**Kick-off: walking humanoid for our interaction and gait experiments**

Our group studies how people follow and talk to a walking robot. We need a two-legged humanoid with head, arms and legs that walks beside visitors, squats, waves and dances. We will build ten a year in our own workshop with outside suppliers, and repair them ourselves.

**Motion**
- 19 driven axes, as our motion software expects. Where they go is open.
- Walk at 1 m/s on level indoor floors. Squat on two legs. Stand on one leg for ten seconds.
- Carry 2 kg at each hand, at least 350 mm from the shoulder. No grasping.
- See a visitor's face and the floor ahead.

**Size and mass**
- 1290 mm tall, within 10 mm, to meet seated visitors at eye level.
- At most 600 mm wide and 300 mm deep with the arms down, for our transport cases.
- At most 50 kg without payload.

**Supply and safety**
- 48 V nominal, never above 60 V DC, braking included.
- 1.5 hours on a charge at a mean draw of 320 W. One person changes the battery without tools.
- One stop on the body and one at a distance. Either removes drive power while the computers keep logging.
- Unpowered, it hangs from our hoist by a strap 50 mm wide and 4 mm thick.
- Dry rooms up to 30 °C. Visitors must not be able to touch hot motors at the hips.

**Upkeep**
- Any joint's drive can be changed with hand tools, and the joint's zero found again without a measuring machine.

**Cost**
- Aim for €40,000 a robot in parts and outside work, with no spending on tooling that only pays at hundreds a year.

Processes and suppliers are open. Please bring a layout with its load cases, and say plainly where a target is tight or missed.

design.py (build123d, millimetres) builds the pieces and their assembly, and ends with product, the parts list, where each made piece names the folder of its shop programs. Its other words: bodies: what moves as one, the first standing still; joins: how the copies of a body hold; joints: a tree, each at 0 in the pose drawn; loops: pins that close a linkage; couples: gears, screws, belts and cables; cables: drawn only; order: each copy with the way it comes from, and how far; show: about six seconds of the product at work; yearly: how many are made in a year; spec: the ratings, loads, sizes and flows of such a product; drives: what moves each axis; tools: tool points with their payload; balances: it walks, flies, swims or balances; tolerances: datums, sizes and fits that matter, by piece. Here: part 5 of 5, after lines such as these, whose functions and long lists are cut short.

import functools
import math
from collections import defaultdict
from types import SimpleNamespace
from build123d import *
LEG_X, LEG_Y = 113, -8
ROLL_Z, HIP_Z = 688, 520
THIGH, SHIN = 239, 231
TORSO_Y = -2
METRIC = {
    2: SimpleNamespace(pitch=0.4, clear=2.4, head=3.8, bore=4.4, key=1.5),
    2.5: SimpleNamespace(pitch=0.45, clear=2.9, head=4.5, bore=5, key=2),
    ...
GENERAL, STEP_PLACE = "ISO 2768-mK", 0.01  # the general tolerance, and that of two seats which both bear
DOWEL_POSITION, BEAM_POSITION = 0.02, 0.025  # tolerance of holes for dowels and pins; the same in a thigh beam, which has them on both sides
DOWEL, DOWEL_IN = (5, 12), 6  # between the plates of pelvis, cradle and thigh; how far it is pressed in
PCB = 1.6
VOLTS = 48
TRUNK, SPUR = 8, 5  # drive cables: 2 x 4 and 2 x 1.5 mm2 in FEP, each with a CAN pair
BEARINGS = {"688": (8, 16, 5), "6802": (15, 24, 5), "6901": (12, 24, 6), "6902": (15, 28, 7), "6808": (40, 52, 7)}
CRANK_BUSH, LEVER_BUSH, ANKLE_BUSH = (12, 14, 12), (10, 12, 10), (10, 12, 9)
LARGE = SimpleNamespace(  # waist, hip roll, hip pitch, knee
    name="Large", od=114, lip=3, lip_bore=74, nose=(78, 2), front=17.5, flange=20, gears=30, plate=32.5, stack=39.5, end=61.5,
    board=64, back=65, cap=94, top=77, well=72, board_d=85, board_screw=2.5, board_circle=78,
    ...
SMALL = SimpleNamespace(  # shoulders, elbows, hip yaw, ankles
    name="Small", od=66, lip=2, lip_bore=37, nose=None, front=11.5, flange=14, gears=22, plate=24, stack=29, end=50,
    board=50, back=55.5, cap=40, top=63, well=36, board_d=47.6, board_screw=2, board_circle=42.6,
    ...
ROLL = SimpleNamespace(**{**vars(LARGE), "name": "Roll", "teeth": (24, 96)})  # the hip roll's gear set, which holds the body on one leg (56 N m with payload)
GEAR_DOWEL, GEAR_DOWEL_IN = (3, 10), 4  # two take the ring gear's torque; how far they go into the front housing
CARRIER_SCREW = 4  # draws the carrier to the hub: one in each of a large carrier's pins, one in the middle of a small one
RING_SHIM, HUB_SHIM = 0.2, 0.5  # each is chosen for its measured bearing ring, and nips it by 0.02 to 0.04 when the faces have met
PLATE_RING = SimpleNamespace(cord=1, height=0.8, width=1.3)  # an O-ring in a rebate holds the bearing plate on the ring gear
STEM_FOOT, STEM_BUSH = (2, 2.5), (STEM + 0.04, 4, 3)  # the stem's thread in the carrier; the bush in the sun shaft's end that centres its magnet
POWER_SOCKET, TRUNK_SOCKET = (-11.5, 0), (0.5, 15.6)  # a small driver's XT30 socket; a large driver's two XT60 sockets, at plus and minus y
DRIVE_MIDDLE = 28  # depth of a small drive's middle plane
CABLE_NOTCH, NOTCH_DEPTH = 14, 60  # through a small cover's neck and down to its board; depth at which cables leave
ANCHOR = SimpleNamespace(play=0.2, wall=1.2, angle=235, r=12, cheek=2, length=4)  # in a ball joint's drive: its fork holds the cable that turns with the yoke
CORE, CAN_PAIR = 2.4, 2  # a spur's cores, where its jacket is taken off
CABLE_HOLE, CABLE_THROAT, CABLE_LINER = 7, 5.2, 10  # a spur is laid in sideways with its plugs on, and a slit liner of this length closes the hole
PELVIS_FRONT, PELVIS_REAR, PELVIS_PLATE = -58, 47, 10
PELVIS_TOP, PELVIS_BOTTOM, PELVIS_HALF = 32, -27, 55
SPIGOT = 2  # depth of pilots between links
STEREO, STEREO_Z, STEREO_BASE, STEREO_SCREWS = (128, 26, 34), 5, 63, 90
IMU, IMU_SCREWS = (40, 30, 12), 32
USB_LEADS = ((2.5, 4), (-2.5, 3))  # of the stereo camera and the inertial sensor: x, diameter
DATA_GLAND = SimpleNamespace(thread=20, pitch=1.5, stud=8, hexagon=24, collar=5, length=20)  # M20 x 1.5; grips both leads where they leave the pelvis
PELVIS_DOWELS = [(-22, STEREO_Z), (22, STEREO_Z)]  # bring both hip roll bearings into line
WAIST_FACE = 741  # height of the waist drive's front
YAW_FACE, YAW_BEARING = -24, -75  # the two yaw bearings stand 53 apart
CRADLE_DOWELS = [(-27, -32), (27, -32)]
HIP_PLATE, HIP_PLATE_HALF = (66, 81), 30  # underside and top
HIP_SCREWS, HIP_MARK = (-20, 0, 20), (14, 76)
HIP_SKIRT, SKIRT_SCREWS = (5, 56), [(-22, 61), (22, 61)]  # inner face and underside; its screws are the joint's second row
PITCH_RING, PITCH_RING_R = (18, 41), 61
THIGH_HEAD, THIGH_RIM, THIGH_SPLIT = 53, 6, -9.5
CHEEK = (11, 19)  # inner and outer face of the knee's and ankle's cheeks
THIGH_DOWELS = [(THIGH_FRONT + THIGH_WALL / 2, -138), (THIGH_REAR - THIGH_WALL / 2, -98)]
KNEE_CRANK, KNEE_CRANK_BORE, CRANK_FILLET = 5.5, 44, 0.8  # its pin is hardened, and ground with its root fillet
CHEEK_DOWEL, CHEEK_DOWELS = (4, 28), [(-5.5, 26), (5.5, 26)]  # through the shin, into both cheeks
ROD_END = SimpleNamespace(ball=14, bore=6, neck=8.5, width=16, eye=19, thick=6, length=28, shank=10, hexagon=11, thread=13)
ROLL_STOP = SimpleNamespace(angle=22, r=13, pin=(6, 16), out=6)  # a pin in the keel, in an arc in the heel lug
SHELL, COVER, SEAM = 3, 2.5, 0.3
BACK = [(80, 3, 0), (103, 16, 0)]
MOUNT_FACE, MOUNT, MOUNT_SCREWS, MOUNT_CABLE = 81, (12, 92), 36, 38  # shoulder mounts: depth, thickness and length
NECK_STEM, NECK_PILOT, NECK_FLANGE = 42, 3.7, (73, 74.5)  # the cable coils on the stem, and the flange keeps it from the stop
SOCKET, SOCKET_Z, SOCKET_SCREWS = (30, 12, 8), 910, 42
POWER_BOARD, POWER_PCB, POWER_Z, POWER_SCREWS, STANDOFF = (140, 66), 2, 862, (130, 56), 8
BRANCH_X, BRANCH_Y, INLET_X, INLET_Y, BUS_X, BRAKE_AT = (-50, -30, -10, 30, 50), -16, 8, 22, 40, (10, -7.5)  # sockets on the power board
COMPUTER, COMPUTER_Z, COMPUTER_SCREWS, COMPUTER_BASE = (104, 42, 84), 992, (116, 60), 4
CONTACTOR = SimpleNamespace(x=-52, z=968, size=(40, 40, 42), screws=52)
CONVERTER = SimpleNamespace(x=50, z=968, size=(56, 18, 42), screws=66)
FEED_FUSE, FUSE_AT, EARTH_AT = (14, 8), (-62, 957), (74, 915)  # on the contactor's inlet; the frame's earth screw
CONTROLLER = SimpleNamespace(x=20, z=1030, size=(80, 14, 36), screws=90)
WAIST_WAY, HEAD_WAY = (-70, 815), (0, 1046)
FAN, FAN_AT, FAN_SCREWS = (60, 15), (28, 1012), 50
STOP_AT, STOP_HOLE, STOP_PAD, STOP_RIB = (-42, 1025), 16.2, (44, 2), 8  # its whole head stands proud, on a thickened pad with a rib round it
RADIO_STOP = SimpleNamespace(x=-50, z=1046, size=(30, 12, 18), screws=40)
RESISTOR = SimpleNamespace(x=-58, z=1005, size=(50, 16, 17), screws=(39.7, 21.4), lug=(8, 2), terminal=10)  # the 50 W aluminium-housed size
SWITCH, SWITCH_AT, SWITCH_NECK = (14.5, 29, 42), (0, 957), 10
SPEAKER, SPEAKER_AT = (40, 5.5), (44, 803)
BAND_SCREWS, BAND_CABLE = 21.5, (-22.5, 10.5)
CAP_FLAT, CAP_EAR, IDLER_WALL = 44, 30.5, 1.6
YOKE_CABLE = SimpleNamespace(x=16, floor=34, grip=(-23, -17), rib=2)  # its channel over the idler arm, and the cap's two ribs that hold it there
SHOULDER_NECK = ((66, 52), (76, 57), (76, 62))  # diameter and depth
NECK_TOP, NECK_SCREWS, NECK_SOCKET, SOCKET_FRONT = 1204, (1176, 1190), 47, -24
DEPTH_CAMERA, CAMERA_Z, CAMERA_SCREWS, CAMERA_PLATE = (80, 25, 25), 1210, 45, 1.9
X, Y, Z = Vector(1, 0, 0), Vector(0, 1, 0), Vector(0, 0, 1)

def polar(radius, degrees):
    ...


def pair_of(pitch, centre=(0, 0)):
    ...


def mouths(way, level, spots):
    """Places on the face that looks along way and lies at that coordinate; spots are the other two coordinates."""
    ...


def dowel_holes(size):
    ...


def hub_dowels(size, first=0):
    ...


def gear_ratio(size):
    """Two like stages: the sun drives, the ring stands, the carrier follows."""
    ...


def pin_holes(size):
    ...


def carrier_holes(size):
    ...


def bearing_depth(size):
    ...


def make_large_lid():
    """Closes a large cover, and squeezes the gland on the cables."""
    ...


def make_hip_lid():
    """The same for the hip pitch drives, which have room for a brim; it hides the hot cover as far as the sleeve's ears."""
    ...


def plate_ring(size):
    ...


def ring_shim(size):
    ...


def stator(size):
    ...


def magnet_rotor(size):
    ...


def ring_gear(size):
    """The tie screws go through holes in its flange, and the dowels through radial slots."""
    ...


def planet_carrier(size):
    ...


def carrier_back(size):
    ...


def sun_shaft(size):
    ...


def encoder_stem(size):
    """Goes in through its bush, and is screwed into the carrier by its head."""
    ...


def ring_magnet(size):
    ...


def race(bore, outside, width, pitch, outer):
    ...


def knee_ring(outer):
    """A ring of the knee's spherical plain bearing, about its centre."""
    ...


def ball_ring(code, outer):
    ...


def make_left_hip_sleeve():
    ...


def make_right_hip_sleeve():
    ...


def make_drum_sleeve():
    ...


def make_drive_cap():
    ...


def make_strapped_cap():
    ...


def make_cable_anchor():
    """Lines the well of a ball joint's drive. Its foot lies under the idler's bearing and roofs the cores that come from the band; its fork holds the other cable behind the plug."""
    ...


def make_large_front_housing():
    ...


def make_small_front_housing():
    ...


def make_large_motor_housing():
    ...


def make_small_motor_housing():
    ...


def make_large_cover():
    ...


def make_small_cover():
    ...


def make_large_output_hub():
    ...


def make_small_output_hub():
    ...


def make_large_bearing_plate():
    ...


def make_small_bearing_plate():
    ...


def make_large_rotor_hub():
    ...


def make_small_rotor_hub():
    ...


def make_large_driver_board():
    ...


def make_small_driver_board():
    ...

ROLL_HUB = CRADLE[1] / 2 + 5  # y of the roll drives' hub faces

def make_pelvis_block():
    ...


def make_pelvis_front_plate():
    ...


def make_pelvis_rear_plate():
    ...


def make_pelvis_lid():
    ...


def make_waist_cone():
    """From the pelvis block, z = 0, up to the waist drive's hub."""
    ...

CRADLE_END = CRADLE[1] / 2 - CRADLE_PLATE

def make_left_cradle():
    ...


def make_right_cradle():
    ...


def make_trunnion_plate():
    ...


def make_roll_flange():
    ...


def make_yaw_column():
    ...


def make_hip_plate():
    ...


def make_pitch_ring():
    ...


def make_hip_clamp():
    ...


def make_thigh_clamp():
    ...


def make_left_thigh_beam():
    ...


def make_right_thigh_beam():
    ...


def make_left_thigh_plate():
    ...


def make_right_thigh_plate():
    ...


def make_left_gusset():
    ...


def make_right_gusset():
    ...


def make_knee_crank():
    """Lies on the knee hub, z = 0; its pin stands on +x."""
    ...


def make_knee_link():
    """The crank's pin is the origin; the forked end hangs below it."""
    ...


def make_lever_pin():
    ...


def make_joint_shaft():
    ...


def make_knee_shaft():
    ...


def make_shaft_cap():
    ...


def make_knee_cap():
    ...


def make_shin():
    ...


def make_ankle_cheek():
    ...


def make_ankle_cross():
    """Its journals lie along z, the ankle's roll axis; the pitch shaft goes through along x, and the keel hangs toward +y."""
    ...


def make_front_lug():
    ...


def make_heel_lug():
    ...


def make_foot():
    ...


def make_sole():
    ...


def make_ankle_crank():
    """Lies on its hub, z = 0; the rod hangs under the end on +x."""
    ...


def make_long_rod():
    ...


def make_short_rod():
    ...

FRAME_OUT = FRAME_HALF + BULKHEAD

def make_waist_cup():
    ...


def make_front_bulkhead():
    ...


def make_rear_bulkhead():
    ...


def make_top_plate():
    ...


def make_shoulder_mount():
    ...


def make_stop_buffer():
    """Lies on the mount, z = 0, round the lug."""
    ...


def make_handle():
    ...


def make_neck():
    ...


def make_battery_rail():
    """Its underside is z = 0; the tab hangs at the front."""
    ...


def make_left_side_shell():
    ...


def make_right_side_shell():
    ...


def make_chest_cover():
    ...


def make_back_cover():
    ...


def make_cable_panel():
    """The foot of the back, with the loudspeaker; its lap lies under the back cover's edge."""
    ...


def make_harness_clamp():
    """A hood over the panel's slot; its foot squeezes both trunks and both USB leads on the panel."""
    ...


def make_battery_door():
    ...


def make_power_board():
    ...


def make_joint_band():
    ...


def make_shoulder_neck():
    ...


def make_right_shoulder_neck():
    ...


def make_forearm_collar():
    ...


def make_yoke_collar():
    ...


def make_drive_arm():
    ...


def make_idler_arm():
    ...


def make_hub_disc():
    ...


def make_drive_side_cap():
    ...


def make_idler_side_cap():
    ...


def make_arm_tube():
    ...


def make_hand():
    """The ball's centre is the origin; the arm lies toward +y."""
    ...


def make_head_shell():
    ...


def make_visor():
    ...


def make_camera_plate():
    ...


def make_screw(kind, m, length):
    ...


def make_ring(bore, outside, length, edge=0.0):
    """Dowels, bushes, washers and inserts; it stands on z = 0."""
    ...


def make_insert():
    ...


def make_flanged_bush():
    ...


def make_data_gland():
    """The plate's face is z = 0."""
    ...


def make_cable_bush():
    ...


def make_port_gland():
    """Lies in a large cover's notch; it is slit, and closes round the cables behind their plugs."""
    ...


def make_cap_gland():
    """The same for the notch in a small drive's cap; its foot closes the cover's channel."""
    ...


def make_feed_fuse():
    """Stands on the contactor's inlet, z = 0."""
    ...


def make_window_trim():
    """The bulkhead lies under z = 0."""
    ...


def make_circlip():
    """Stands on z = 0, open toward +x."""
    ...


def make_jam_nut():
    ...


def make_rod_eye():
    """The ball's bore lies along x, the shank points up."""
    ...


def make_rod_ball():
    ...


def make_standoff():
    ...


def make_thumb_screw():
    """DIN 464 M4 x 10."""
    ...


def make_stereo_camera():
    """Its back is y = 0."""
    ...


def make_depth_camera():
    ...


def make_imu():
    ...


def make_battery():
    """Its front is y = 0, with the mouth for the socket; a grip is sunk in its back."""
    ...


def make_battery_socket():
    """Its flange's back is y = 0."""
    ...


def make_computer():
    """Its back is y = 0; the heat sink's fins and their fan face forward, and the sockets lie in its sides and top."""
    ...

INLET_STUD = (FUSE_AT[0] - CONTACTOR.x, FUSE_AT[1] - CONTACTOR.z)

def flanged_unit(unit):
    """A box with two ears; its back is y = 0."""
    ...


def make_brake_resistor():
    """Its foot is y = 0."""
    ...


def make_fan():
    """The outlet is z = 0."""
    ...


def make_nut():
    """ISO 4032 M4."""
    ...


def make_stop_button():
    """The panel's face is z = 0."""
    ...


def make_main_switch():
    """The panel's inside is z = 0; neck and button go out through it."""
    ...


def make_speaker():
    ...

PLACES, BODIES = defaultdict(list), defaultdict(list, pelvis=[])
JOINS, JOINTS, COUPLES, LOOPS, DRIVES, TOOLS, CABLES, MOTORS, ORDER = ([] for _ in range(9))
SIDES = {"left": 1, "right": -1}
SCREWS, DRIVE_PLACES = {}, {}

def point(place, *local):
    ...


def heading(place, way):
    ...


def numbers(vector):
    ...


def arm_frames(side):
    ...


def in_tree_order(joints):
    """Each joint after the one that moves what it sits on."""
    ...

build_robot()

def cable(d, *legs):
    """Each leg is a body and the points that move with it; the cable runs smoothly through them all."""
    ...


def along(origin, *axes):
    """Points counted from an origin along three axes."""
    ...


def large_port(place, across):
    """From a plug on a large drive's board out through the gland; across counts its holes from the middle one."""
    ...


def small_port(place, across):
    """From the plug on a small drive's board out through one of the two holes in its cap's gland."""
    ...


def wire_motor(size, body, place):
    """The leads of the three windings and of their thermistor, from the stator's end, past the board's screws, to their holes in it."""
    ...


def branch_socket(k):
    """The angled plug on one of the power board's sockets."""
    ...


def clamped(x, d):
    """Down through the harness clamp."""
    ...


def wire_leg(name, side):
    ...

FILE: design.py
def yoke_way(drive, yoke, spare):
    """From the plug through the anchor's fork, a loose turn round the axis, over the idler arm and through the collar into the tube.
    spare: by how many degrees the joint can unwind that turn. Gives the points that move with the band, and those that move with the yoke."""
    way, low, high = YOKE_CABLE, NOTCH_DEPTH - DRIVE_MIDDLE, CAP_FLAT - IDLER_WALL - SPUR / 2 - 0.2
    start = ANCHOR.angle + heading(yoke, X).get_signed_angle(heading(drive, X), heading(yoke, Z))
    wrap = 270 + (-90 - start) % 360
    r, count = (way.x - 2) * (wrap - spare) / wrap, round(wrap / 40)
    turn = [point(yoke, *polar(r + (ANCHOR.r - r) * (1 - t) ** 3 + (way.x - r) * t**4, start + wrap * t), -low - (high - low) * min(max(1.6 * t - 0.2, 0), 1)) for t in (k / count for k in range(count + 1))]
    plug = [point(drive, *polar(ANCHOR.r, angle), -NOTCH_DEPTH) for angle in (180, ANCHOR.angle - 30)]
    onward = ((-way.x, way.grip[1], -high), (-way.x, way.grip[0], -38), (-15.5, -29, -34), (-14, -37, -26.5), (-12, -45, -24.5), (-9.5, -53.5, -18.5), (-6.5, -63, -11), (0, -84, -6))
    return plug + turn[:count // 2], turn[count // 2:] + [point(yoke, *spot) for spot in onward]


def wire_arm(name, side):
    f, torso, shoulder, upper = arm_frames(side), along((0, TORSO_Y, 0), X * side, Y, Z), f"{name} shoulder", f"{name} upper arm"
    pitch, roll, elbow = (DRIVE_PLACES[f"{name} {joint}"] for joint in ("shoulder pitch", "shoulder roll", "elbow"))
    flank = along(f.mount.position, heading(f.mount, X), Y, heading(f.mount, Z))
    ball = along(f.mount.position, heading(f.mount, X), heading(f.mount, Z), Y)
    cable(SPUR, ("torso", branch_socket(3 if side > 0 else 1), *torso((32, -80, 870), (44, -77, 906), (46, -62, 922), (47, -42, 933)), *flank((29, -32, -145)), *small_port(pitch, side)[::-1]))
    first, second = SPUR / 2 - NECK_FLANGE[0], -SHOULDER_NECK[2][1] - SPUR / 2
    jacket = (-29, -22, 20)  # ends here
    coil = [(*polar(MOUNT_CABLE - 1 - k / 3, -30 * k), first + (second - first) * min(max(k - 7, 0) / 5, 1)) for k in range(2, 17)]  # 330 long: it lies at radius 37 with the arm right back, and at 26 with it right forward
    cable(SPUR, ("torso", *small_port(pitch, -side), *flank((38, -31, -144), (48, -27, -131), (40, -4, -108), *((MOUNT_CABLE, 0, -MOUNT_FACE - deep) for deep in (MOUNT[0] + 3, MOUNT[0] - 3, 1)), (37.5, -3, -75), (34, -13, first), *coil[:8])),
          (shoulder, *flank(*coil[8:]), *ball((-24, -67.5, -17.5), (-24, -70, 2), (-23, -67, 8), *((BAND_CABLE[0], y, BAND_CABLE[1]) for y in (-62, -54, -42, -36)), (-24, -29, 12.5), jacket)))
    floor = SMALL.board + PCB - DRIVE_MIDDLE + CORE / 2 + ANCHOR.play
    for d, k in ((CORE, -1), (CAN_PAIR, 0), (CORE, 1)):  # side by side under the idler's bearing
        across, r = k * (CORE + 0.6), SMALL.od / 2 + 5 + k * CORE
        cable(d, (shoulder, *ball(jacket, (*polar(r, 200 - 4 * k), floor - 1), (-r + 1, across - 3, floor), *((x, across, floor) for x in (1 - SMALL.od / 2, -SMALL.cap / 2, 2 - SMALL.well / 2)), (POWER_SOCKET[0], across, floor + 3))))
    roll_range, elbow_range = (next(j["range"] for j in JOINTS if j["name"] == f"{name} {joint}") for joint in ("shoulder roll", "elbow"))
    top = yoke_way(roll, f.shoulder_yoke, abs(roll_range[side < 0]))
    bottom = yoke_way(elbow, f.elbow_yoke, elbow_range[side > 0])
    cable(SPUR, (shoulder, *top[0]), (upper, *top[1], *bottom[1][::-1]), (f"{name} forearm", *bottom[0][::-1]))


def wire_torso():
    torso, pelvis, face = along((0, TORSO_Y, 0), X, Y, Z), along((0, LEG_Y, ROLL_Z), X, Y, Z), BACK[1][0] - COVER
    board = lambda x, up: (x, -FRAME_OUT - STANDOFF - POWER_PCB - up, POWER_Z + INLET_Y)
    computer = lambda s, z: [(s * (COMPUTER[0] / 2 + out), -FRAME_OUT - 16, z) for out in (8, 0)]
    inside = lambda d, *spots: cable(d, ("torso", *torso(*spots)))
    inside(6, (-7, -55, SOCKET_Z), (-14, -67, 915), (-32, -78, 924), (-64, -67, 934), (-76, -42, 936), (-81, 0, 922), (-85, 29, 898), (-90, 47, 898), (-88, 65, 908), (-73, 72, 926), (-65, 70, 937), (-62, 68, 947))
    inside(6, (-44, 60, 947), (-51, 58, 939), (-68, 56, 929), (-80, 56, 916), (-85, 53, 893), (-84, 40, 880), (-77, -43, 883), (-76, -81, 882), (-50, -97, 884), (-21, -82, 890), board(-INLET_X, 13))
    inside(6, (7, -55, SOCKET_Z), (7, -63, 902), (7, -66, 896), board(INLET_X, 13))
    cable(TRUNK, ("torso", branch_socket(2), *torso((-31, -82, 833), (-50, -81, 823), (-65, -66, 816), *((WAIST_WAY[0], y, WAIST_WAY[1]) for y in (-48, -34, 34, 48)), (-60, 82, 807), (-35, 91, 806), (-13, 78, 810)), *large_port(DRIVE_PLACES["waist"], -1)[::-1]))
    terminals = face - SWITCH[2]
    # The leads of main switch, fan and stop button lie in loops, so that the back cover comes 120 away and they can be unplugged
    inside(3, (FUSE_AT[0] + FEED_FUSE[0] / 2, 88, FUSE_AT[1]), (-42, 91, 958), (-28, 93, 972), (-20, 90, 992), (-15, 76, 998), (-17, 66, 984), (-21, 66, 958), (-21, 58, 941), (-14, 49, 941), (-7, 50, 945), (-3, terminals, 948))  # feed fuse to main switch
    inside(3, (3, terminals, 948), (8, 51, 946), (15, 55, 945), (16, 68, 956), (18, 82, 972), (32, 92, 972), (46, 93, 954), (56, 86, 937), (56, 68, 934), (52, 56, 938), (50, 54, 947))  # main switch to converter
    inside(3, board(INLET_X, 12), (30, -90, 880), (54, -96, 878), (76, -84, 878), (86, -60, 882), (86, 44, 884), (80, 56, 906), (63, 54, 933), (60, 54, 947))  # converter's minus
    inside(6, (7, -55, SOCKET_Z), (19, -61, 914), (36, -64, 914), (EARTH_AT[0] - 6, -FRAME_OUT - 4, EARTH_AT[1] - 3))  # bond to the frame
    inside(4, (40, 54, 947), (31, 56, 938), (17, 56, 935), (5, 52, 943), (2, 43, 950), (4, 28, 951), (30, 4, 938), (66, -20, 936), (76, -42, 936), (82, -58, 951), (73, -59, 971), *computer(1, 976))  # converter to computer
    inside(3, (30, 54, 989), (28, 54, 1000), (26, 52, 1012))  # converter to controller
    inside(3, (56, 56, 989), (62, 58, 1000), (78, 62, 1003), (89, 68, 990), (87, 74, 966), (70, 78, 952), (50, 74, 956), (43, 70, 975), (50, 72, 994), (56, face - FAN[1], 1000))  # converter to fan
    inside(4, (-4, 52, 1012), (-4, 49, 1000), (-4, 38, 990), (-4, 14, 962), (-30, -8, 942), (-52, -24, 936), (-59, -45, 936), (-78, -60, 949), (-76, -61, 969), *computer(-1, 976))  # controller to computer
    inside(5, (6, 54, 1012), (4, 53, 996), (2, 44, 984), (2, 32, 974), (16, 0, 950), (37, -32, 938), (38, -48, 938), (32, -71, 935), (30, -85, 914), (35, -79, 895), board(BUS_X, 7))  # five CAN lines
    inside(3, (0, -FRAME_OUT - 4, SOCKET_Z + 4), (-2, -60, 921), (-13, -65, 932), (-34, -56, 937), (-39, -42, 936), (-32, -20, 934), (-10, 14, 950), (-9, 40, 978), (-10, 51, 996), (-10, 52, 1012))  # battery's management board to controller
    edge = CONTROLLER.x - CONTROLLER.size[0] / 2
    inside(3, (edge, 53, 1020), (-28, 59, 1017), (-32, 73, 1006), (-48, 84, 1000), (-66, 85, 1010), (-72, 83, 1032), (-59, 78, 1048), (-38, 73, 1048), (-25, 66, 1038), (-29, 58, 1029), (-38, 59, 1026), (STOP_AT[0], 69, STOP_AT[1]))  # stop button
    inside(3, (edge, 54, 1044), (RADIO_STOP.x + RADIO_STOP.size[0] / 2, 54, 1044))  # radio stop
    inside(3, (-16, 54, 1012), (-19, 57, 1003), (-29, 66, 997), (-38, 72, 995), (-42, 74, 989))  # contactor's coil
    brake = (RESISTOR.x - RESISTOR.size[0] / 2 - RESISTOR.terminal, FRAME_OUT + RESISTOR.size[1] / 2, RESISTOR.z)
    inside(SPUR, (BRAKE_AT[0], board(0, 14)[1], POWER_Z + BRAKE_AT[1]), (2, -85, 857), (-20, -98, 863), (-54, -95, 866), (-76, -72, 866), (-79, -44, 868), (-77, 0, 869), (-78, 44, 871), (-84, 66, 876), (-97, 72, 902), (-99, 60, 950), (-97, 56, 990), brake)  # chopper to its resistor
    inside(3, (SPEAKER_AT[0], face - SPEAKER[1], SPEAKER_AT[1]), (52, 84, 810), (68, 68, 824), (76, 56, 852), (79, 40, 868), (82, 10, 910), (86, -24, 934), (88, -44, 937), (88, -60, 958), (78, -61, 986), *computer(1, 994))
    inside(4, (0, SOCKET_FRONT - CAMERA_PLATE - 3, CAMERA_Z + 1), (0, -18, CAMERA_Z + 1), (0, -8, 1207), (0, -2, 1197), (0, 0, 1150), (0, 0, 1062), (0, -12, 1047), (0, -34, HEAD_WAY[1]), (0, -48, HEAD_WAY[1]), (0, -56, 1041), (0, -61, COMPUTER_Z + COMPUTER[2] / 2))
    gland = PELVIS_REAR + PELVIS_PLATE + DATA_GLAND.length
    starts = ((0, PELVIS_FRONT - 4, STEREO_Z), (0, PELVIS_FRONT + 20, STEREO_Z)), ((0, IMU[1] / 2, PELVIS_BOTTOM + 7), (0, 24, -14), (-2, 29, -4))
    for (x, d), socket, start in zip(USB_LEADS, (992, 1006), starts):
        cable(d, ("pelvis", *pelvis(*start, *((x, y, STEREO_Z) for y in (42, gland - 4, gland + 3)), (x, 93, -2), (x, 97, -28), (x, 110, -44), (x, 124, -28), (x, 118, 30))),
              ("torso", *torso(*clamped(x, d)[::-1], (x, 100, 806), (x - 1, 86, 818), (-16, 66 - x, 824), (-45, 61 - x, 822), (-70, 67 - x, 823), (x - 84, 66, 840), (x - 86, 57, 856), (x - 87, 44, 863), (x - 96, 10, 900), (x - 92, -24, 932), (x - 90, -44, 937), (x - 88, -62, 958),
                               (x - 80, -61, socket - 8), *computer(-1, socket))))


for motor in MOTORS:
    wire_motor(*motor)
wire_torso()
for name, side in SIDES.items():
    wire_leg(name, side)
    wire_arm(name, side)


def placed(piece, shape):
    return [place * shape for place in PLACES[piece]]


if __name__ == "__main__":
    assembly = Compound(children=[
        *placed("Large front housing", make_large_front_housing()),  # Large front housing
        *placed("Large motor housing", make_large_motor_housing()),  # Large motor housing
        *placed("Large cover", make_large_cover()),  # Large cover
        *placed("Large lid", make_large_lid()),  # Large lid
        *placed("Hip lid", make_hip_lid()),  # Hip lid
        *placed("Large bearing plate", make_large_bearing_plate()),  # Large bearing plate
        *placed("Large rotor hub", make_large_rotor_hub()),  # Large rotor hub
        *placed("Large output hub", make_large_output_hub()),  # Large output hub
        *placed("Large driver board", make_large_driver_board()),  # Large driver board
        *placed("Large stator", stator(LARGE)),  # Large stator
        *placed("Large magnet rotor", magnet_rotor(LARGE)),  # Large magnet rotor
        *placed("Large ring gear", ring_gear(LARGE)),  # Large ring gear
        *placed("Large planet carrier", planet_carrier(LARGE)),  # Large planet carrier
        *placed("Large sun shaft", sun_shaft(LARGE)),  # Large sun shaft
        *placed("Roll ring gear", ring_gear(ROLL)),  # Roll ring gear
        *placed("Roll planet carrier", planet_carrier(ROLL)),  # Roll planet carrier
        *placed("Roll sun shaft", sun_shaft(ROLL)),  # Roll sun shaft
        *placed("Large encoder stem", encoder_stem(LARGE)),  # Large encoder stem
        *placed("Large ring shim", ring_shim(LARGE)),  # Large ring shim
        *placed("Hub shim", make_ring(LARGE.roller[0] + 0.1, LARGE.shoulder, HUB_SHIM)),  # Hub shim
        *placed("Large O-ring", plate_ring(LARGE)),  # Large O-ring
        *placed("Large ring magnet", ring_magnet(LARGE)),  # Large ring magnet
        *placed("Large roller outer ring", race(*LARGE.roller, LARGE.roller_pitch, outer=True)),  # Large roller outer ring
        *placed("Large roller inner ring", race(*LARGE.roller, LARGE.roller_pitch, outer=False)),  # Large roller inner ring
        *placed("Small front housing", make_small_front_housing()),  # Small front housing
        *placed("Small motor housing", make_small_motor_housing()),  # Small motor housing
        *placed("Small cover", make_small_cover()),  # Small cover
        *placed("Small bearing plate", make_small_bearing_plate()),  # Small bearing plate
        *placed("Small rotor hub", make_small_rotor_hub()),  # Small rotor hub
        *placed("Small output hub", make_small_output_hub()),  # Small output hub
        *placed("Small driver board", make_small_driver_board()),  # Small driver board
        *placed("Small stator", stator(SMALL)),  # Small stator
        *placed("Small magnet rotor", magnet_rotor(SMALL)),  # Small magnet rotor
        *placed("Small ring gear", ring_gear(SMALL)),  # Small ring gear
        *placed("Small planet carrier", planet_carrier(SMALL)),  # Small planet carrier
        *placed("Small sun shaft", sun_shaft(SMALL)),  # Small sun shaft
        *placed("Small encoder stem", encoder_stem(SMALL)),  # Small encoder stem
        *placed("Stem bush", make_ring(*STEM_BUSH, 0.2)),  # Stem bush
        *placed("Small ring shim", ring_shim(SMALL)),  # Small ring shim
        *placed("Small O-ring", plate_ring(SMALL)),  # Small O-ring
        *placed("Small ring magnet", ring_magnet(SMALL)),  # Small ring magnet
        *placed("Small roller outer ring", race(*SMALL.roller, SMALL.roller_pitch, outer=True)),  # Small roller outer ring
        *placed("Small roller inner ring", race(*SMALL.roller, SMALL.roller_pitch, outer=False)),  # Small roller inner ring
        *placed("Left hip sleeve", make_left_hip_sleeve()),  # Left hip sleeve
        *placed("Right hip sleeve", make_right_hip_sleeve()),  # Right hip sleeve
        *placed("Drum sleeve", make_drum_sleeve()),  # Drum sleeve
        *placed("Drive cap", make_drive_cap()),  # Drive cap
        *placed("Strapped drive cap", make_strapped_cap()),  # Strapped drive cap
        *placed("Cable anchor", make_cable_anchor()),  # Cable anchor
        *placed("Pelvis block", make_pelvis_block()),  # Pelvis block
        *placed("Pelvis front plate", make_pelvis_front_plate()),  # Pelvis front plate
        *placed("Pelvis rear plate", make_pelvis_rear_plate()),  # Pelvis rear plate
        *placed("Left cradle", make_left_cradle()),  # Left cradle
        *placed("Right cradle", make_right_cradle()),  # Right cradle
        *placed("Trunnion plate", make_trunnion_plate()),  # Trunnion plate
        *placed("Roll flange", make_roll_flange()),  # Roll flange
        *placed("Yaw column", make_yaw_column()),  # Yaw column
        *placed("Hip plate", make_hip_plate()),  # Hip plate
        *placed("Pitch ring", make_pitch_ring()),  # Pitch ring
        *placed("Pelvis lid", make_pelvis_lid()),  # Pelvis lid
        *placed("Waist cone", make_waist_cone()),  # Waist cone
        *placed("Hip clamp", make_hip_clamp()),  # Hip clamp
        *placed("Thigh clamp", make_thigh_clamp()),  # Thigh clamp
        *placed("Left gusset", make_left_gusset()),  # Left gusset
        *placed("Right gusset", make_right_gusset()),  # Right gusset
        *placed("Left thigh beam", make_left_thigh_beam()),  # Left thigh beam
        *placed("Right thigh beam", make_right_thigh_beam()),  # Right thigh beam
        *placed("Left thigh plate", make_left_thigh_plate()),  # Left thigh plate
        *placed("Right thigh plate", make_right_thigh_plate()),  # Right thigh plate
        *placed("Knee link", make_knee_link()),  # Knee link
        *placed("Shin", make_shin()),  # Shin
        *placed("Ankle cheek", make_ankle_cheek()),  # Ankle cheek
        *placed("Knee crank", make_knee_crank()),  # Knee crank
        *placed("Joint shaft", make_joint_shaft()),  # Joint shaft
        *placed("Shaft cap", make_shaft_cap()),  # Shaft cap
        *placed("Knee shaft", make_knee_shaft()),  # Knee shaft
        *placed("Knee cap", make_knee_cap()),  # Knee cap
        *placed("Lever pin", make_lever_pin()),  # Lever pin
        *placed("Ankle cross", make_ankle_cross()),  # Ankle cross
        *placed("Long rod", make_long_rod()),  # Long rod
        *placed("Short rod", make_short_rod()),  # Short rod
        *placed("Front lug", make_front_lug()),  # Front lug
        *placed("Heel lug", make_heel_lug()),  # Heel lug
        *placed("Ankle crank", make_ankle_crank()),  # Ankle crank
        *placed("Foot", make_foot()),  # Foot
        *placed("Sole", make_sole()),  # Sole
        *placed("Waist cup", make_waist_cup()),  # Waist cup
        *placed("Handle", make_handle()),  # Handle
        *placed("Front bulkhead", make_front_bulkhead()),  # Front bulkhead
        *placed("Rear bulkhead", make_rear_bulkhead()),  # Rear bulkhead
        *placed("Top plate", make_top_plate()),  # Top plate
        *placed("Shoulder mount", make_shoulder_mount()),  # Shoulder mount
        *placed("Stop buffer", make_stop_buffer()),  # Stop buffer
        *placed("Neck", make_neck()),  # Neck
        *placed("Battery rail", make_battery_rail()),  # Battery rail
        *placed("Camera plate", make_camera_plate()),  # Camera plate
        *placed("Left side shell", make_left_side_shell()),  # Left side shell
        *placed("Right side shell", make_right_side_shell()),  # Right side shell
        *placed("Chest cover", make_chest_cover()),  # Chest cover
        *placed("Back cover", make_back_cover()),  # Back cover
        *placed("Cable panel", make_cable_panel()),  # Cable panel
        *placed("Harness clamp", make_harness_clamp()),  # Harness clamp
        *placed("Battery door", make_battery_door()),  # Battery door
        *placed("Head shell", make_head_shell()),  # Head shell
        *placed("Drive side cap", make_drive_side_cap()),  # Drive side cap
        *placed("Idler side cap", make_idler_side_cap()),  # Idler side cap
        *placed("Visor", make_visor()),  # Visor
        *placed("Hand", make_hand()),  # Hand
        *placed("Power board", make_power_board()),  # Power board
        *placed("Joint band", make_joint_band()),  # Joint band
        *placed("Shoulder neck", make_shoulder_neck()),  # Shoulder neck
        *placed("Right shoulder neck", make_right_shoulder_neck()),  # Right shoulder neck
        *placed("Forearm collar", make_forearm_collar()),  # Forearm collar
        *placed("Yoke collar", make_yoke_collar()),  # Yoke collar
        *placed("Hub disc", make_hub_disc()),  # Hub disc
        *placed("Drive arm", make_drive_arm()),  # Drive arm
        *placed("Idler arm", make_idler_arm()),  # Idler arm
        *placed("Upper arm tube", make_arm_tube()),  # Upper arm tube
        *placed("Forearm tube", make_arm_tube()),  # Forearm tube
        *placed("Bearing 688 outer ring", ball_ring("688", outer=True)),  # Bearing 688 outer ring
        *placed("Bearing 688 inner ring", ball_ring("688", outer=False)),  # Bearing 688 inner ring
        *placed("Bearing 6802 outer ring", ball_ring("6802", outer=True)),  # Bearing 6802 outer ring
        *placed("Bearing 6802 inner ring", ball_ring("6802", outer=False)),  # Bearing 6802 inner ring
        *placed("Bearing 6901 outer ring", ball_ring("6901", outer=True)),  # Bearing 6901 outer ring
        *placed("Bearing 6901 inner ring", ball_ring("6901", outer=False)),  # Bearing 6901 inner ring
        *placed("Bearing 6902 outer ring", ball_ring("6902", outer=True)),  # Bearing 6902 outer ring
        *placed("Bearing 6902 inner ring", ball_ring("6902", outer=False)),  # Bearing 6902 inner ring
        *placed("Bearing 6808 outer ring", race(*BEARINGS["6808"], 46, outer=True)),  # Bearing 6808 outer ring
        *placed("Bearing 6808 inner ring", race(*BEARINGS["6808"], 46, outer=False)),  # Bearing 6808 inner ring
        *placed("Bearing GE12 outer ring", knee_ring(outer=True)),  # Bearing GE12 outer ring
        *placed("Bearing GE12 inner ring", knee_ring(outer=False)),  # Bearing GE12 inner ring
        *placed("Crank bush", make_ring(*CRANK_BUSH, 0.3)),  # Crank bush
        *placed("Lever bush", make_ring(*LEVER_BUSH, 0.3)),  # Lever bush
        *placed("Ankle bush", make_flanged_bush()),  # Ankle bush
        *placed("Dowel 3x10", make_ring(0, *GEAR_DOWEL, 0.3)),  # Dowel 3x10
        *placed("Dowel 3x8", make_ring(0, *SMALL.hub_dowel, 0.3)),  # Dowel 3x8
        *placed("Dowel 4x28", make_ring(0, *CHEEK_DOWEL, 0.4)),  # Dowel 4x28
        *placed("Dowel 5x10", make_ring(0, *LARGE.hub_dowel, 0.5)),  # Dowel 5x10
        *placed("Dowel 6x16", make_ring(0, *ROLL_STOP.pin, 0.6)),  # Dowel 6x16
        *placed("Port gland", make_port_gland()),  # Port gland
        *placed("Cap gland", make_cap_gland()),  # Cap gland
        *placed("Window trim", make_window_trim()),  # Window trim
        *placed("Cable liner", make_ring(SPUR, CABLE_HOLE, CABLE_LINER)),  # Cable liner
        *placed("Main switch", make_main_switch()),  # Main switch
        *placed("Main switch nut", make_ring(SWITCH_NECK, 15, 3, 0.3)),  # Main switch nut
        *placed("Dowel 5x12", make_ring(0, *DOWEL, 0.5)),  # Dowel 5x12
        *placed("Washer M6", make_ring(6.4, 14, 1.6)),  # Washer M6
        *placed("Circlip", make_circlip()),  # Circlip
        *placed("Jam nut", make_jam_nut()),  # Jam nut
        *placed("Nut M4", make_nut()),  # Nut M4
        *placed("Insert M4", make_insert()),  # Insert M4
        *placed("Data gland", make_data_gland()),  # Data gland
        *placed("Cable bush", make_cable_bush()),  # Cable bush
        *placed("Standoff", make_standoff()),  # Standoff
        *placed("Thumb screw", make_thumb_screw()),  # Thumb screw
        *placed("Rod end eye", make_rod_eye()),  # Rod end eye
        *placed("Rod end ball", make_rod_ball()),  # Rod end ball
        *placed("Stereo camera", make_stereo_camera()),  # Stereo camera
        *placed("Depth camera", make_depth_camera()),  # Depth camera
        *placed("Inertial sensor", make_imu()),  # Inertial sensor
        *placed("Battery", make_battery()),  # Battery
        *placed("Battery socket", make_battery_socket()),  # Battery socket
        *placed("Computer", make_computer()),  # Computer
        *placed("Contactor", flanged_unit(CONTACTOR)),  # Contactor
        *placed("Feed fuse", make_feed_fuse()),  # Feed fuse
        *placed("Earth lug", make_ring(4.3, 10, 2)),  # Earth lug
        *placed("Converter", flanged_unit(CONVERTER)),  # Converter
        *placed("Controller", flanged_unit(CONTROLLER)),  # Controller
        *placed("Radio stop", flanged_unit(RADIO_STOP)),  # Radio stop
        *placed("Brake resistor", make_brake_resistor()),  # Brake resistor
        *placed("Fan", make_fan()),  # Fan
        *placed("Loudspeaker", make_speaker()),  # Loudspeaker
        *placed("Stop button", make_stop_button()),  # Stop button
        *placed("Stop button nut", make_ring(16, 20, 4)),  # Stop button nut
        *placed("Countersunk screw M3x8", make_screw("ISO10642", 3, 8)),  # Countersunk screw M3x8

        *placed("Countersunk screw M3x10", make_screw("ISO10642", 3, 10)),  # Countersunk screw M3x10
        *placed("Countersunk screw M3x12", make_screw("ISO10642", 3, 12)),  # Countersunk screw M3x12
        *placed("Shin screw M4x10", make_screw("ISO10642", 4, 10)),  # Shin screw M4x10
        *placed("Countersunk screw M4x12", make_screw("ISO10642", 4, 12)),  # Countersunk screw M4x12
        *placed("Countersunk screw M4x14", make_screw("ISO10642", 4, 14)),  # Countersunk screw M4x14
        *placed("Countersunk screw M4x16", make_screw("ISO10642", 4, 16)),  # Countersunk screw M4x16
        *placed("Countersunk screw M5x12", make_screw("ISO10642", 5, 12)),  # Countersunk screw M5x12
        *placed("Countersunk screw M5x14", make_screw("ISO10642", 5, 14)),  # Countersunk screw M5x14
        *placed("Countersunk screw M5x16", make_screw("ISO10642", 5, 16)),  # Countersunk screw M5x16
        *placed("Countersunk screw M5x20", make_screw("ISO10642", 5, 20)),  # Countersunk screw M5x20
        *placed("Cap screw M2x5", make_screw("ISO4762", 2, 5)),  # Cap screw M2x5
        *placed("Cap screw M2.5x6", make_screw("ISO4762", 2.5, 6)),  # Cap screw M2.5x6
        *placed("Cap screw M3x6", make_screw("ISO4762", 3, 6)),  # Cap screw M3x6
        *placed("Cap screw M3x8", make_screw("ISO4762", 3, 8)),  # Cap screw M3x8
        *placed("Cap screw M3x10", make_screw("ISO4762", 3, 10)),  # Cap screw M3x10
        *placed("Cap screw M3x12", make_screw("ISO4762", 3, 12)),  # Cap screw M3x12
        *placed("Cap screw M3x16", make_screw("ISO4762", 3, 16)),  # Cap screw M3x16
        *placed("Cap screw M3x45", make_screw("ISO4762", 3, 45)),  # Cap screw M3x45
        *placed("Cap screw M4x8", make_screw("ISO4762", 4, 8)),  # Cap screw M4x8
        *placed("Cap screw M4x10", make_screw("ISO4762", 4, 10)),  # Cap screw M4x10
        *placed("Cap screw M4x12", make_screw("ISO4762", 4, 12)),  # Cap screw M4x12
        *placed("Cap screw M4x20", make_screw("ISO4762", 4, 20)),  # Cap screw M4x20
        *placed("Cap screw M4x55", make_screw("ISO4762", 4, 55)),  # Cap screw M4x55
        *placed("Cap screw M5x12", make_screw("ISO4762", 5, 12)),  # Cap screw M5x12
        *placed("Cap screw M5x16", make_screw("ISO4762", 5, 16)),  # Cap screw M5x16
        *placed("Cap screw M5x20", make_screw("ISO4762", 5, 20)),  # Cap screw M5x20
        *placed("Cap screw M5x25", make_screw("ISO4762", 5, 25)),  # Cap screw M5x25
        *placed("Cap screw M5x30", make_screw("ISO4762", 5, 30)),  # Cap screw M5x30
        *placed("Cap screw M6x20", make_screw("ISO4762", 6, 20)),  # Cap screw M6x20
        *placed("Cap screw M6x25", make_screw("ISO4762", 6, 25)),  # Cap screw M6x25
        *placed("Cap screw M6x30", make_screw("ISO4762", 6, 30)),  # Cap screw M6x30
        *placed("Button screw M3x6", make_screw("ISO7380", 3, 6)),  # Button screw M3x6
        *placed("Button screw M3x8", make_screw("ISO7380", 3, 8)),  # Button screw M3x8
        *placed("Button screw M3x10", make_screw("ISO7380", 3, 10)),  # Button screw M3x10
        *placed("Button screw M4x6", make_screw("ISO7380", 4, 6)),  # Button screw M4x6
        *placed("Button screw M4x10", make_screw("ISO7380", 4, 10)),  # Button screw M4x10
        *placed("Button screw M4x22", make_screw("ISO7380", 4, 22)),  # Button screw M4x22
        *placed("Button screw M5x12", make_screw("ISO7380", 5, 12)),  # Button screw M5x12
        *placed("Button screw M6x12", make_screw("ISO7380", 6, 12)),  # Button screw M6x12
    ])

# ---------------------------------------------------------------- Product
AL6061, AL7075, AL5052, STEEL = "aluminium 6061-T6", "aluminium 7075-T6", "aluminium 5052-H32", "alloy steel 42CrMo4"
BEIGE, DARK, DARK_PAINT = "#d2c0ab paint", "#2a2b2e anodised aluminium", "#2a2b2e paint"


def made(folder, material, finish, **more):
    return {"folder": folder, "material": material, "finish": finish, **more}


def bought(name, material, finish, grams, threads=None):
    return {"bought": name, "material": material, "finish": finish, "grams": grams, **({"threads": threads} if threads else {})}


def threads(m, way, level, spots, depth, male=False, pitch=None):
    return [{"male": male, "d": m, "pitch": pitch or METRIC[m].pitch, "from": numbers(at.position), "to": numbers(at.position - way * depth)} for at in mouths(way, level, spots)]


def hip_step():
    """The step between the hip plate's two seats is finished in one set-up, in the plate and in the ring, so that both bear."""
    seats = [HIP_PLATE_HALF, HIP_SCREWS[2] / 2, sum(HIP_PLATE) / 2], [PITCH_RING[0], 0, SKIRT_SCREWS[0][1]]
    return {"general": GENERAL, "datums": [seats[0], [HIP_PLATE_HALF - 2, 0, HIP_PLATE[0]]], "features": [{"at": at, "place": STEP_PLACE} for at in seats]}


def close_places(*rows, flip=(1, 1, 1), position=DOWEL_POSITION):
    """Holes for dowels and pins, each row as way, level and spots; flip mirrors them."""
    spots = [point(mouth, 0, 0, -1) for row in rows for mouth in mouths(*row)]
    return {"general": GENERAL, "features": [{"at": numbers(v * s for v, s in zip(spot, flip)), "position": position} for spot in spots]}


def tolerances():
    """What is held closer than the general tolerance: the pins of a pattern must all go in at once."""
    cradle = [(Y * side, side * CRADLE_END, CRADLE_DOWELS) for side in (-1, 1)]
    beam, plate = [(X, PITCH_RING[0], hub_dowels(LARGE)), (-X, THIGH_SPLIT, THIGH_DOWELS)], (X, THIGH_SPLIT, THIGH_DOWELS)
    neck = (-Y, -MOUNT_FACE, hub_dowels(SMALL, first=-SMALL.hub_dowel_angle))
    held = {
        "Hip plate": hip_step(),
        "Pitch ring": hip_step(),
        "Pelvis block": close_places((-Y, PELVIS_FRONT + PELVIS_PLATE - SPIGOT, PELVIS_DOWELS), (Y, PELVIS_REAR + SPIGOT, PELVIS_DOWELS)),
        "Pelvis front plate": close_places((Y, PELVIS_FRONT + PELVIS_PLATE - SPIGOT, PELVIS_DOWELS)),
        "Pelvis rear plate": close_places((-Y, PELVIS_REAR + SPIGOT, PELVIS_DOWELS)),
        "Waist cone": close_places((Z, WAIST_FACE - LARGE.hub_up - ROLL_Z - PELVIS_TOP, hub_dowels(LARGE))),
        "Trunnion plate": close_places((Y, -CRADLE_END, CRADLE_DOWELS)),
        "Roll flange": close_places((Y, ROLL_HUB, hub_dowels(LARGE)), (-Y, CRADLE_END, CRADLE_DOWELS)),
        "Yaw column": close_places((Z, YAW_FACE - SMALL.hub_up, [(x, -y) for x, y in hub_dowels(SMALL)])),
        "Knee crank": close_places((Z, KNEE_CRANK, hub_dowels(LARGE, first=30))),
        "Shin": close_places((X, CHEEK[0], [(y, z - SHIN) for y, z in CHEEK_DOWELS])),
        "Ankle cheek": close_places((-X, CHEEK[0], CHEEK_DOWELS)),
        "Ankle crank": close_places((-Z, 0, hub_dowels(SMALL))),
        "Shoulder neck": close_places(neck),
        "Right shoulder neck": close_places(neck, flip=(1, 1, -1)),
        "Drive arm": close_places((-Z, DRIVE_MIDDLE + SMALL.hub_up, hub_dowels(SMALL))),
    }
    for name, side in SIDES.items():
        for piece, rows, position in (("cradle", cradle, DOWEL_POSITION), ("thigh beam", beam, BEAM_POSITION), ("thigh plate", [plate], DOWEL_POSITION)):
            held[f"{name.title()} {piece}"] = close_places(*rows, flip=(side, 1, 1), position=position)
    for size in (LARGE, SMALL):
        held[f"{size.name} front housing"] = close_places((-Z, -size.front, dowel_holes(size)))
        held[f"{size.name} motor housing"] = close_places((Z, -size.flange, dowel_holes(size)))
        held[f"{size.name} output hub"] = close_places((Z, size.hub_up, hub_dowels(size)), (-Z, -bearing_depth(size), pin_holes(size)))
    return held


def gear_set(size, peak, grams):
    name = f"two-stage planetary reducer set {size.gear_od}, module {size.module}, {gear_ratio(size)}:1, {peak} N m peak"
    tapped = threads(CARRIER_SCREW, Z, -size.lip - 2.5, carrier_holes(size), size.carrier_depth) + threads(STEM_FOOT[0], -Z, -carrier_back(size), [(0, 0)], STEM_FOOT[1] + 0.5)
    entries = {"ring gear": ("nitrided steel", "blackened steel"), "planet carrier": ("case-hardened steel", "steel"), "sun shaft": ("case-hardened and ground steel", "ground steel")}
    return {f"{size.name} {piece}": bought(name, *entry, g, tapped if piece == "planet carrier" else None) for (piece, entry), g in zip(entries.items(), grams)}


def drive_parts(size, motor, roller, grams):
    entries = {
        "stator": (motor, "laminated silicon steel, copper windings", "copper"), "magnet rotor": (motor, "steel ring with neodymium magnets", "nickel"),
        "roller outer ring": (roller, "bearing steel", "ground steel"), "roller inner ring": (roller, "bearing steel", "ground steel"),
        "encoder stem": (f"absolute encoder magnet in a hexagon 3.5, on a ground stem with a pre-coated M2 end, for a {size.od} drive", "stainless steel, neodymium", "nickel"),
        "ring magnet": (f"encoder ring magnet, diametric, for a {size.od} drive", "neodymium", "nickel"),
        "ring shim": (f"bearing shim {size.lip_bore} x {size.roller[1]}, from a set of 0.1 to 0.4 in steps of 0.02", "spring steel", "steel"),
    }
    foot = threads(STEM_FOOT[0], -Z, -carrier_back(size), [(0, 0)], STEM_FOOT[1], male=True)
    return {**{f"{size.name} {piece}": bought(*entry, g, foot if piece == "encoder stem" else None) for (piece, entry), g in zip(entries.items(), grams)},
            f"{size.name} O-ring": {"bought": f"ORING {size.seat - 2 * PLATE_RING.cord}x{PLATE_RING.cord}", "material": "rubber NBR"}}


def fittings():
    rod_end = "female rod end M6, bore 6, high misalignment 25 degrees, lined, 6.8 kN"
    stop = "mushroom emergency stop switch 16 mm, latching, 2 NC, 24 V 3 A"
    main = "push-button circuit breaker, on and off switch, 5 A 60 V DC, neck M10 x 1"
    slim = "sealed four-point ball bearing 40 x 52 x 7, 5 kN"
    spherical = "spherical plain bearing GE 12 UK, 12 x 22 x 10, PTFE-lined, 11 kN moving, 28 kN static"
    lined = "mild steel strip with sintered bronze and PTFE lining"
    return {
        **drive_parts(LARGE, "frameless torque motor 100 x 15, bore 62, 48 V, 2.4 N m", "crossed roller bearing RB 5013 UU, 50 x 80 x 13, lip seals both sides, split outer ring, 20.9 kN", (505, 177, 157, 113, 1.5, 2, 1.1)),
        **drive_parts(SMALL, "frameless torque motor 50 x 14, bore 26, 48 V, 0.42 N m", "crossed roller bearing RB 2508 UU, 25 x 41 x 8, lip seals both sides, split outer ring, 3.83 kN", (112, 49, 28, 22, 1.3, 2, 0.4)),
        **gear_set(LARGE, 110, (215, 265, 35)), **gear_set(ROLL, 110, (215, 265, 35)), **gear_set(SMALL, 45, (68, 62, 10)),
        "Hub shim": bought("bearing shim 50 x 60, from a set of 0.4 to 0.7 in steps of 0.02", "spring steel", "steel", 3.4),
        "Stem bush": bought("dry-running plastic plain bush 2.5 x 4 x 3, 1 m/s", "acetal with PTFE", "grey plastic", 0.03),
        "Bearing GE12 outer ring": bought(spherical, "bearing steel", "blackened steel", 8), "Bearing GE12 inner ring": bought(spherical, "bearing steel", "chrome", 8),
        **{f"Bearing {code} {ring} ring": {"bought": f"BEARING {code}", "finish": "blackened steel"} for code in ("688", "6802", "6901", "6902") for ring in ("outer", "inner")},
        "Bearing 6808 outer ring": bought(slim, "bearing steel", "ground steel", 17), "Bearing 6808 inner ring": bought(slim, "bearing steel", "ground steel", 15),
        "Crank bush": bought("wrapped composite bush 12 x 14 x 12", lined, "tin-plated steel", 3.7),
        "Lever bush": bought("wrapped composite bush 10 x 12 x 10", lined, "tin-plated steel", 2.6),
        "Ankle bush": bought("flanged composite bush 10 x 12 x 9, flange 18", lined, "tin-plated steel", 3.4),
        **{piece: {"bought": piece.replace("Dowel", "ISO2338")} for piece in PLACES if piece.startswith("Dowel")},
        "Washer M6": bought("shim washer 6.4 x 14 x 1.6", "steel", "zinc steel", 1.5),
        "Circlip": {**bought("shaft circlip DIN 471 8 x 0.8, groove 7.6 x 0.9", "spring steel", "blackened steel", 0.2), "flexible": True},
        "Jam nut": {"bought": "ISO4035 M6"}, "Nut M4": {"bought": "ISO4032 M4"}, "Insert M4": {"bought": "INSERT M4x6"},
        "Data gland": bought("split cable gland M20 x 1.5 for leads with plugs, insert for 4 and 3", "pa6", "black plastic", 11, threads(DATA_GLAND.thread, Z, 0, [(0, 0)], DATA_GLAND.stud, male=True, pitch=DATA_GLAND.pitch)),
        "Cable bush": bought("slit cable bushing 10, for an 18 hole, 8 long", "pa6", "black plastic", 2),
        "Port gland": bought("slit grommet and cord grip for cables of 8, 5 and 8, unused ways closed by a skin, for a 26 x 9 notch", "rubber CR", "black rubber", 1.1),
        "Cap gland": bought("slit grommet and cord grip for two cables of 5, unused ways closed by a skin, for a 17 x 11 notch over a 14 x 4 channel", "rubber CR", "black rubber", 1.5),
        "Window trim": bought("oblong cable grommet for a 22 x 68 window in 4.76", "rubber CR", "black rubber", 2.2),
        "Cable liner": bought("slit cable bushing that grips a cable of 5, for a 7 hole, 10 long", "rubber CR", "black rubber", 0.25),
        "Main switch": bought(main, "PBT", "black plastic", 25, threads(SWITCH_NECK, Z, 7, [(0, 0)], 7, male=True, pitch=1)),
        "Main switch nut": bought(main, "brass", "nickel", 2.5, threads(SWITCH_NECK, Z, 3, [(0, 0)], 3, pitch=1)),
        "Standoff": bought("board spacer M3 x 8 with a 6 long stud", "brass", "brass", 1.7, threads(3, Z, STANDOFF, [(0, 0)], 6) + threads(3, Z, 0, [(0, 0)], 6, male=True)),
        "Thumb screw": bought("knurled thumb screw DIN 464 M4 x 10", "steel", "blackened steel", 8, threads(4, Z, 0, [(0, 0)], 10, male=True)),
        "Rod end eye": bought(rod_end, "steel", "blackened steel", 19, threads(6, Z, ROD_END.length, [(0, 0)], ROD_END.thread)), "Rod end ball": bought(rod_end, "bearing steel", "chrome", 9),
        "Stereo camera": bought("stereo camera, base 63, USB 5 V 2 W", "aluminium", "#38393d paint", 65, threads(4, Y, 0, pair_of(STEREO_SCREWS), 10)),
        "Depth camera": bought("depth camera with microphones 80 x 25 x 25, USB 5 V 3 W", "aluminium", "aluminium", 75, threads(3, Y, 0, pair_of(CAMERA_SCREWS), 6)),
        "Inertial sensor": bought("inertial sensor module, 6 axes, 5 V 0.5 W", "aluminium", "black paint", 25),
        "Battery": bought("lithium-ion battery pack 48 V 10 Ah, 13S2P, 90 A, with management board, protection and thermistor", "PC V0 case", "black plastic", 2400),
        "Battery socket": bought("keyed blind-mate battery socket, 2 poles 90 A and 4 signal pins", "PBT", "black plastic", 18),
        "Computer": bought("embedded computer with heat sink, fan, radio and audio, 12 V 25 W", "aluminium", "black paint", 380),
        "Contactor": bought("DC contactor 60 V 100 A with precharge, coil 12 V 3 W", "PBT", "grey plastic", 130, threads(5, Y, CONTACTOR.size[1], [INLET_STUD], 10)),
        "Feed fuse": bought("bolt-on terminal fuse 10 A 58 V, for M5", "ceramic, tinned copper", "red plastic", 6),
        "Earth lug": bought("crimp ring terminal 10 mm2, for M4", "tinned copper", "tin", 1.2),
        "Converter": bought("DC-DC converter 48 V to 12 V, 100 W", "aluminium", "aluminium", 85),
        "Controller": bought("real-time controller with five CAN FD lines, 12 V 3 W", "aluminium", "blue paint", 55),
        "Radio stop": bought("radio emergency stop receiver with its hand transmitter, contact 3 A that opens when the signal is lost, 12 V 0.5 W", "ABS", "yellow plastic", 15),
        "Brake resistor": bought("aluminium-housed wire-wound resistor 2 ohm 50 W, 500 J in one pulse", "aluminium, ceramic", "gold", 32),
        "Fan": bought("cooling fan 60 x 15, 12 V 2 W, 30 m3/h", "pbt, glass-filled", "black plastic", 41),
        "Loudspeaker": bought("flat loudspeaker 40, 8 ohm 2 W", "zinc steel", "black", 11),
        "Stop button": bought(stop, "pa6", "red plastic", 16, threads(16, Z, -0.5, [(0, 0)], 9, male=True, pitch=1)),
        "Stop button nut": bought(stop, "pa6", "grey plastic", 1.5, threads(16, Z, 4, [(0, 0)], 4, pitch=1)),
        **{piece: {"bought": f"{kind} M{m}x{length}", "finish": BEIGE if piece.startswith("Shin") else "blackened steel"} for piece, (kind, m, length) in SCREWS.items()},
    }


def both(**moves):
    return {f"{name} {joint.replace('_', ' ')}": value for joint, value in moves.items() for name in SIDES}


def step(forward, back):
    """One leg swings through and lifts its foot, the other stands; the arms swing against them."""
    return {f"{forward} hip pitch": 50, f"{forward} knee": 75, f"{forward} ankle pitch": 20, f"{back} hip pitch": 0, f"{back} knee": 0, f"{back} ankle pitch": 0,
            f"{back} shoulder pitch": 45, f"{forward} shoulder pitch": -25, **both(elbow=50), "waist": 15 * SIDES[forward]}


product = {
    "name": "Walking humanoid robot",
    "yearly": 10,
    "pieces": {
        "Large front housing": made("large_front_housing", AL6061, DARK),
        "Large motor housing": made("large_motor_housing", AL6061, DARK),
        "Large cover": made("large_cover", AL6061, DARK),
        "Large lid": made("large_lid", AL6061, DARK),
        "Hip lid": made("hip_lid", "PA12", DARK_PAINT),
        "Large bearing plate": made("large_bearing_plate", AL7075, "aluminium"),
        "Large rotor hub": made("large_rotor_hub", AL7075, "aluminium"),
        "Large output hub": made("large_output_hub", AL7075, DARK),
        "Large driver board": made("large_driver_board", "FR4", "green"),
        "Small front housing": made("small_front_housing", AL6061, DARK),
        "Small motor housing": made("small_motor_housing", AL6061, DARK),
        "Small cover": made("small_cover", AL6061, DARK),
        "Small bearing plate": made("small_bearing_plate", AL7075, "aluminium"),
        "Small rotor hub": made("small_rotor_hub", AL7075, "aluminium"),
        "Small output hub": made("small_output_hub", AL7075, DARK),
        "Small driver board": made("small_driver_board", "FR4", "green"),
        "Left hip sleeve": made("left_hip_sleeve", "PA12", DARK_PAINT),
        "Right hip sleeve": made("right_hip_sleeve", "PA12", DARK_PAINT),
        "Drum sleeve": made("drum_sleeve", "PA12", DARK_PAINT),
        "Drive cap": made("drive_cap", "PA12", DARK_PAINT),
        "Strapped drive cap": made("strapped_drive_cap", "PA12", DARK_PAINT),
        "Cable anchor": made("cable_anchor", "PA12", "white plastic"),
        "Pelvis block": made("pelvis_block", AL7075, DARK),
        "Pelvis front plate": made("pelvis_front_plate", AL7075, DARK),
        "Pelvis rear plate": made("pelvis_rear_plate", AL7075, DARK),
        "Left cradle": made("left_cradle", AL7075, DARK),
        "Right cradle": made("right_cradle", AL7075, DARK),
        "Trunnion plate": made("trunnion_plate", AL7075, DARK),
        "Roll flange": made("roll_flange", AL7075, DARK),
        "Yaw column": made("yaw_column", AL7075, DARK),
        "Hip plate": made("hip_plate", AL7075, DARK),
        "Pitch ring": made("pitch_ring", AL7075, DARK),
        "Pelvis lid": made("pelvis_lid", AL5052, DARK),
        "Waist cone": made("waist_cone", AL6061, DARK),
        "Hip clamp": made("hip_clamp", "PA12", DARK_PAINT),
        "Thigh clamp": made("thigh_clamp", "PA12", DARK_PAINT),
        "Left gusset": made("left_gusset", "PA12", DARK_PAINT),
        "Right gusset": made("right_gusset", "PA12", DARK_PAINT),
        "Left thigh beam": made("left_thigh_beam", AL7075, BEIGE),
        "Right thigh beam": made("right_thigh_beam", AL7075, BEIGE),
        "Left thigh plate": made("left_thigh_plate", AL7075, BEIGE),
        "Right thigh plate": made("right_thigh_plate", AL7075, BEIGE),
        "Knee link": made("knee_link", AL7075, BEIGE),
        "Shin": made("shin", AL7075, BEIGE),
        "Ankle cheek": made("ankle_cheek", AL7075, BEIGE),
        "Knee crank": made("knee_crank", STEEL, "blackened steel"),
        "Joint shaft": made("joint_shaft", STEEL, "blackened steel"),
        "Shaft cap": made("shaft_cap", STEEL, "blackened steel"),
        "Knee shaft": made("knee_shaft", STEEL, "blackened steel"),
        "Knee cap": made("knee_cap", STEEL, "blackened steel"),
        "Lever pin": made("lever_pin", STEEL, "ground steel"),
        "Ankle cross": made("ankle_cross", STEEL, "blackened steel"),
        "Long rod": made("long_rod", STEEL, "blackened steel"),
        "Short rod": made("short_rod", STEEL, "blackened steel"),
        "Front lug": made("front_lug", AL7075, DARK),
        "Heel lug": made("heel_lug", AL7075, DARK),
        "Ankle crank": made("ankle_crank", AL7075, DARK),
        "Foot": made("foot", AL6061, DARK),
        "Sole": made("sole", "rubber NR", "black rubber"),
        "Waist cup": made("waist_cup", AL6061, DARK),
        "Handle": made("handle", AL6061, DARK),
        "Front bulkhead": made("front_bulkhead", AL6061, "aluminium"),
        "Rear bulkhead": made("rear_bulkhead", AL6061, "aluminium"),
        "Top plate": made("top_plate", AL6061, "aluminium"),
        "Shoulder mount": made("shoulder_mount", AL6061, "aluminium"),
        "Stop buffer": made("stop_buffer", "rubber NBR", "black rubber"),
        "Neck": made("neck", AL6061, BEIGE),
        "Battery rail": made("battery_rail", AL5052, "aluminium"),
        "Camera plate": made("camera_plate", AL5052, "aluminium"),
        "Left side shell": made("left_side_shell", "PA12", "#3c4247 paint"),
        "Right side shell": made("right_side_shell", "PA12", "#3c4247 paint"),
        "Chest cover": made("chest_cover", "PA12", BEIGE),
        "Back cover": made("back_cover", "PA12", BEIGE),
        "Cable panel": made("cable_panel", "PA12", BEIGE),
        "Harness clamp": made("harness_clamp", "PA12", BEIGE),
        "Battery door": made("battery_door", "PA12", BEIGE),
        "Head shell": made("head_shell", "PA12", BEIGE),
        "Drive side cap": made("drive_side_cap", "PA12", BEIGE),
        "Idler side cap": made("idler_side_cap", "PA12", BEIGE),
        "Visor": made("visor", "resin", "#0b0d12 smoked plastic"),
        "Hand": made("hand", "PA12", DARK_PAINT),
        "Power board": made("power_board", "FR4", "green"),
        "Joint band": made("joint_band", AL6061, DARK),
        "Shoulder neck": made("shoulder_neck", AL6061, DARK),
        "Right shoulder neck": made("right_shoulder_neck", AL6061, DARK),
        "Forearm collar": made("forearm_collar", AL6061, DARK),
        "Yoke collar": made("yoke_collar", AL7075, BEIGE),
        "Hub disc": made("hub_disc", AL7075, BEIGE),
        "Drive arm": made("drive_arm", AL7075, "aluminium"),
        "Idler arm": made("idler_arm", AL7075, "aluminium"),
        "Upper arm tube": made("upper_arm_tube", AL6061, DARK),
        "Forearm tube": made("forearm_tube", AL6061, BEIGE),
        **fittings(),
    },
    "tolerances": tolerances(),
    "bodies": dict(BODIES),
    "joins": JOINS,
    "joints": in_tree_order(JOINTS),  # each range is one joint's own; the controller keeps one limb off another
    "loops": LOOPS,
    "couples": COUPLES,
    "drives": DRIVES,  # motor torque x ratio x efficiency
    "tools": TOOLS,
    "balances": True,
    # 48 V, always live: battery (90 A, own protection), socket and contactor's inlet on 10 mm2; from a 10 A fuse bolted to that inlet, main switch (5 A breaker) and converter on 1.5 mm2.
    # The battery's minus is bonded to the frame's earth screw by 10 mm2. The pack's management board reports charge, cell temperature and a coming cut-off to the controller.
    # 12 V: converter (8 A) for computer, controller, fan and the contactor's coil. 5 V: the computer's USB for both cameras and the inertial sensor.
    # 48 V, switched: contactor, power board. Its five branches have slow fuses, none above its plugs' steady rating: each leg and the waist 30 A on a trunk (4 mm2, XT60), each arm 15 A on a spur (1.5 mm2, XT30).
    # A leg's trunk runs through its hip roll, hip pitch and knee drivers. A slow 15 A fuse on each large driver guards its spur: hip roll to hip yaw, knee to both ankle drives.
    # At peak torque and top speed a large drive takes 28 A from the bus, hip roll 18 A, a small one 11 A; at low speed the same torque takes far less.
    # The controller shares out 60 A a leg (an XT60's momentary rating, enough for hip pitch and knee at full power) and 22 A an arm for a second, 28 and 14 A for longer, and 90 A in all.
    # Braking charges the pack. With the contactor or the pack's protection open, the power board's chopper holds the rail under 58 V through the 2 ohm brake resistor (29 A, 1.7 kW), and a driver that sees 59 V stops feeding back.
    # Each motor (large 31 A, small 13 A in the windings at their peak) and its thermistor are soldered to the driver board through its open cover; the board carries both encoders.
    # Each cable has a CAN pair, and ends in keyed plugs on sockets under a lid or cap. A small drive's plug takes both its cables. Every way passes a plug or is open at one side, and is closed by a slit grommet or liner.
    # Each of the five CAN lines has 120 ohm at both ends: on the power board, and on its last driver, where the solder jumper JP1 is bridged before the cables are plugged in.
    # JP1 is bridged in both ankle roll drives, both elbows and the waist, and open in all others; hip yaw hangs on a short stub, and the controller adds no terminator
    # The controller feeds the contactor's coil through the radio stop's contact and both contacts of the stop button; either cuts all drives and leaves the computers on.
    # There are no brakes: on a stop the drivers short their windings while the rail lasts, and the limbs sink onto their stops.
    "cables": CABLES,
    "order": ORDER,
    "show": [
        {"move": {**step("left", "right"), **both(shoulder_roll=6)}, "seconds": 1},
        {"move": step("right", "left"), "seconds": 1},
        {"move": {"right hip pitch": 25, "right knee": 40, "right hip roll": 18, "right hip yaw": -20, "right ankle roll": -14, "right ankle pitch": -15, "waist": 40,
                  "left shoulder pitch": 110, "left shoulder roll": 35, "left elbow": 85, "right shoulder pitch": 0, "right shoulder roll": 65}, "seconds": 1.4},
        {"move": {"left shoulder roll": 5, "left elbow": 35}, "seconds": 0.5},
        {"move": {"left shoulder roll": 35, "left elbow": 85, "waist": -30}, "seconds": 0.7},
        {"move": {**both(hip_pitch=0, knee=0, hip_roll=0, hip_yaw=0, ankle_pitch=0, ankle_roll=0, shoulder_pitch=0, shoulder_roll=0, elbow=0), "waist": 0}, "seconds": 1.4},
    ],
    "spec": {"size": [528, 264, 1291], "grams": 42000, "volts": VOLTS, "watts": 320, "run_hours": 1.5},
}
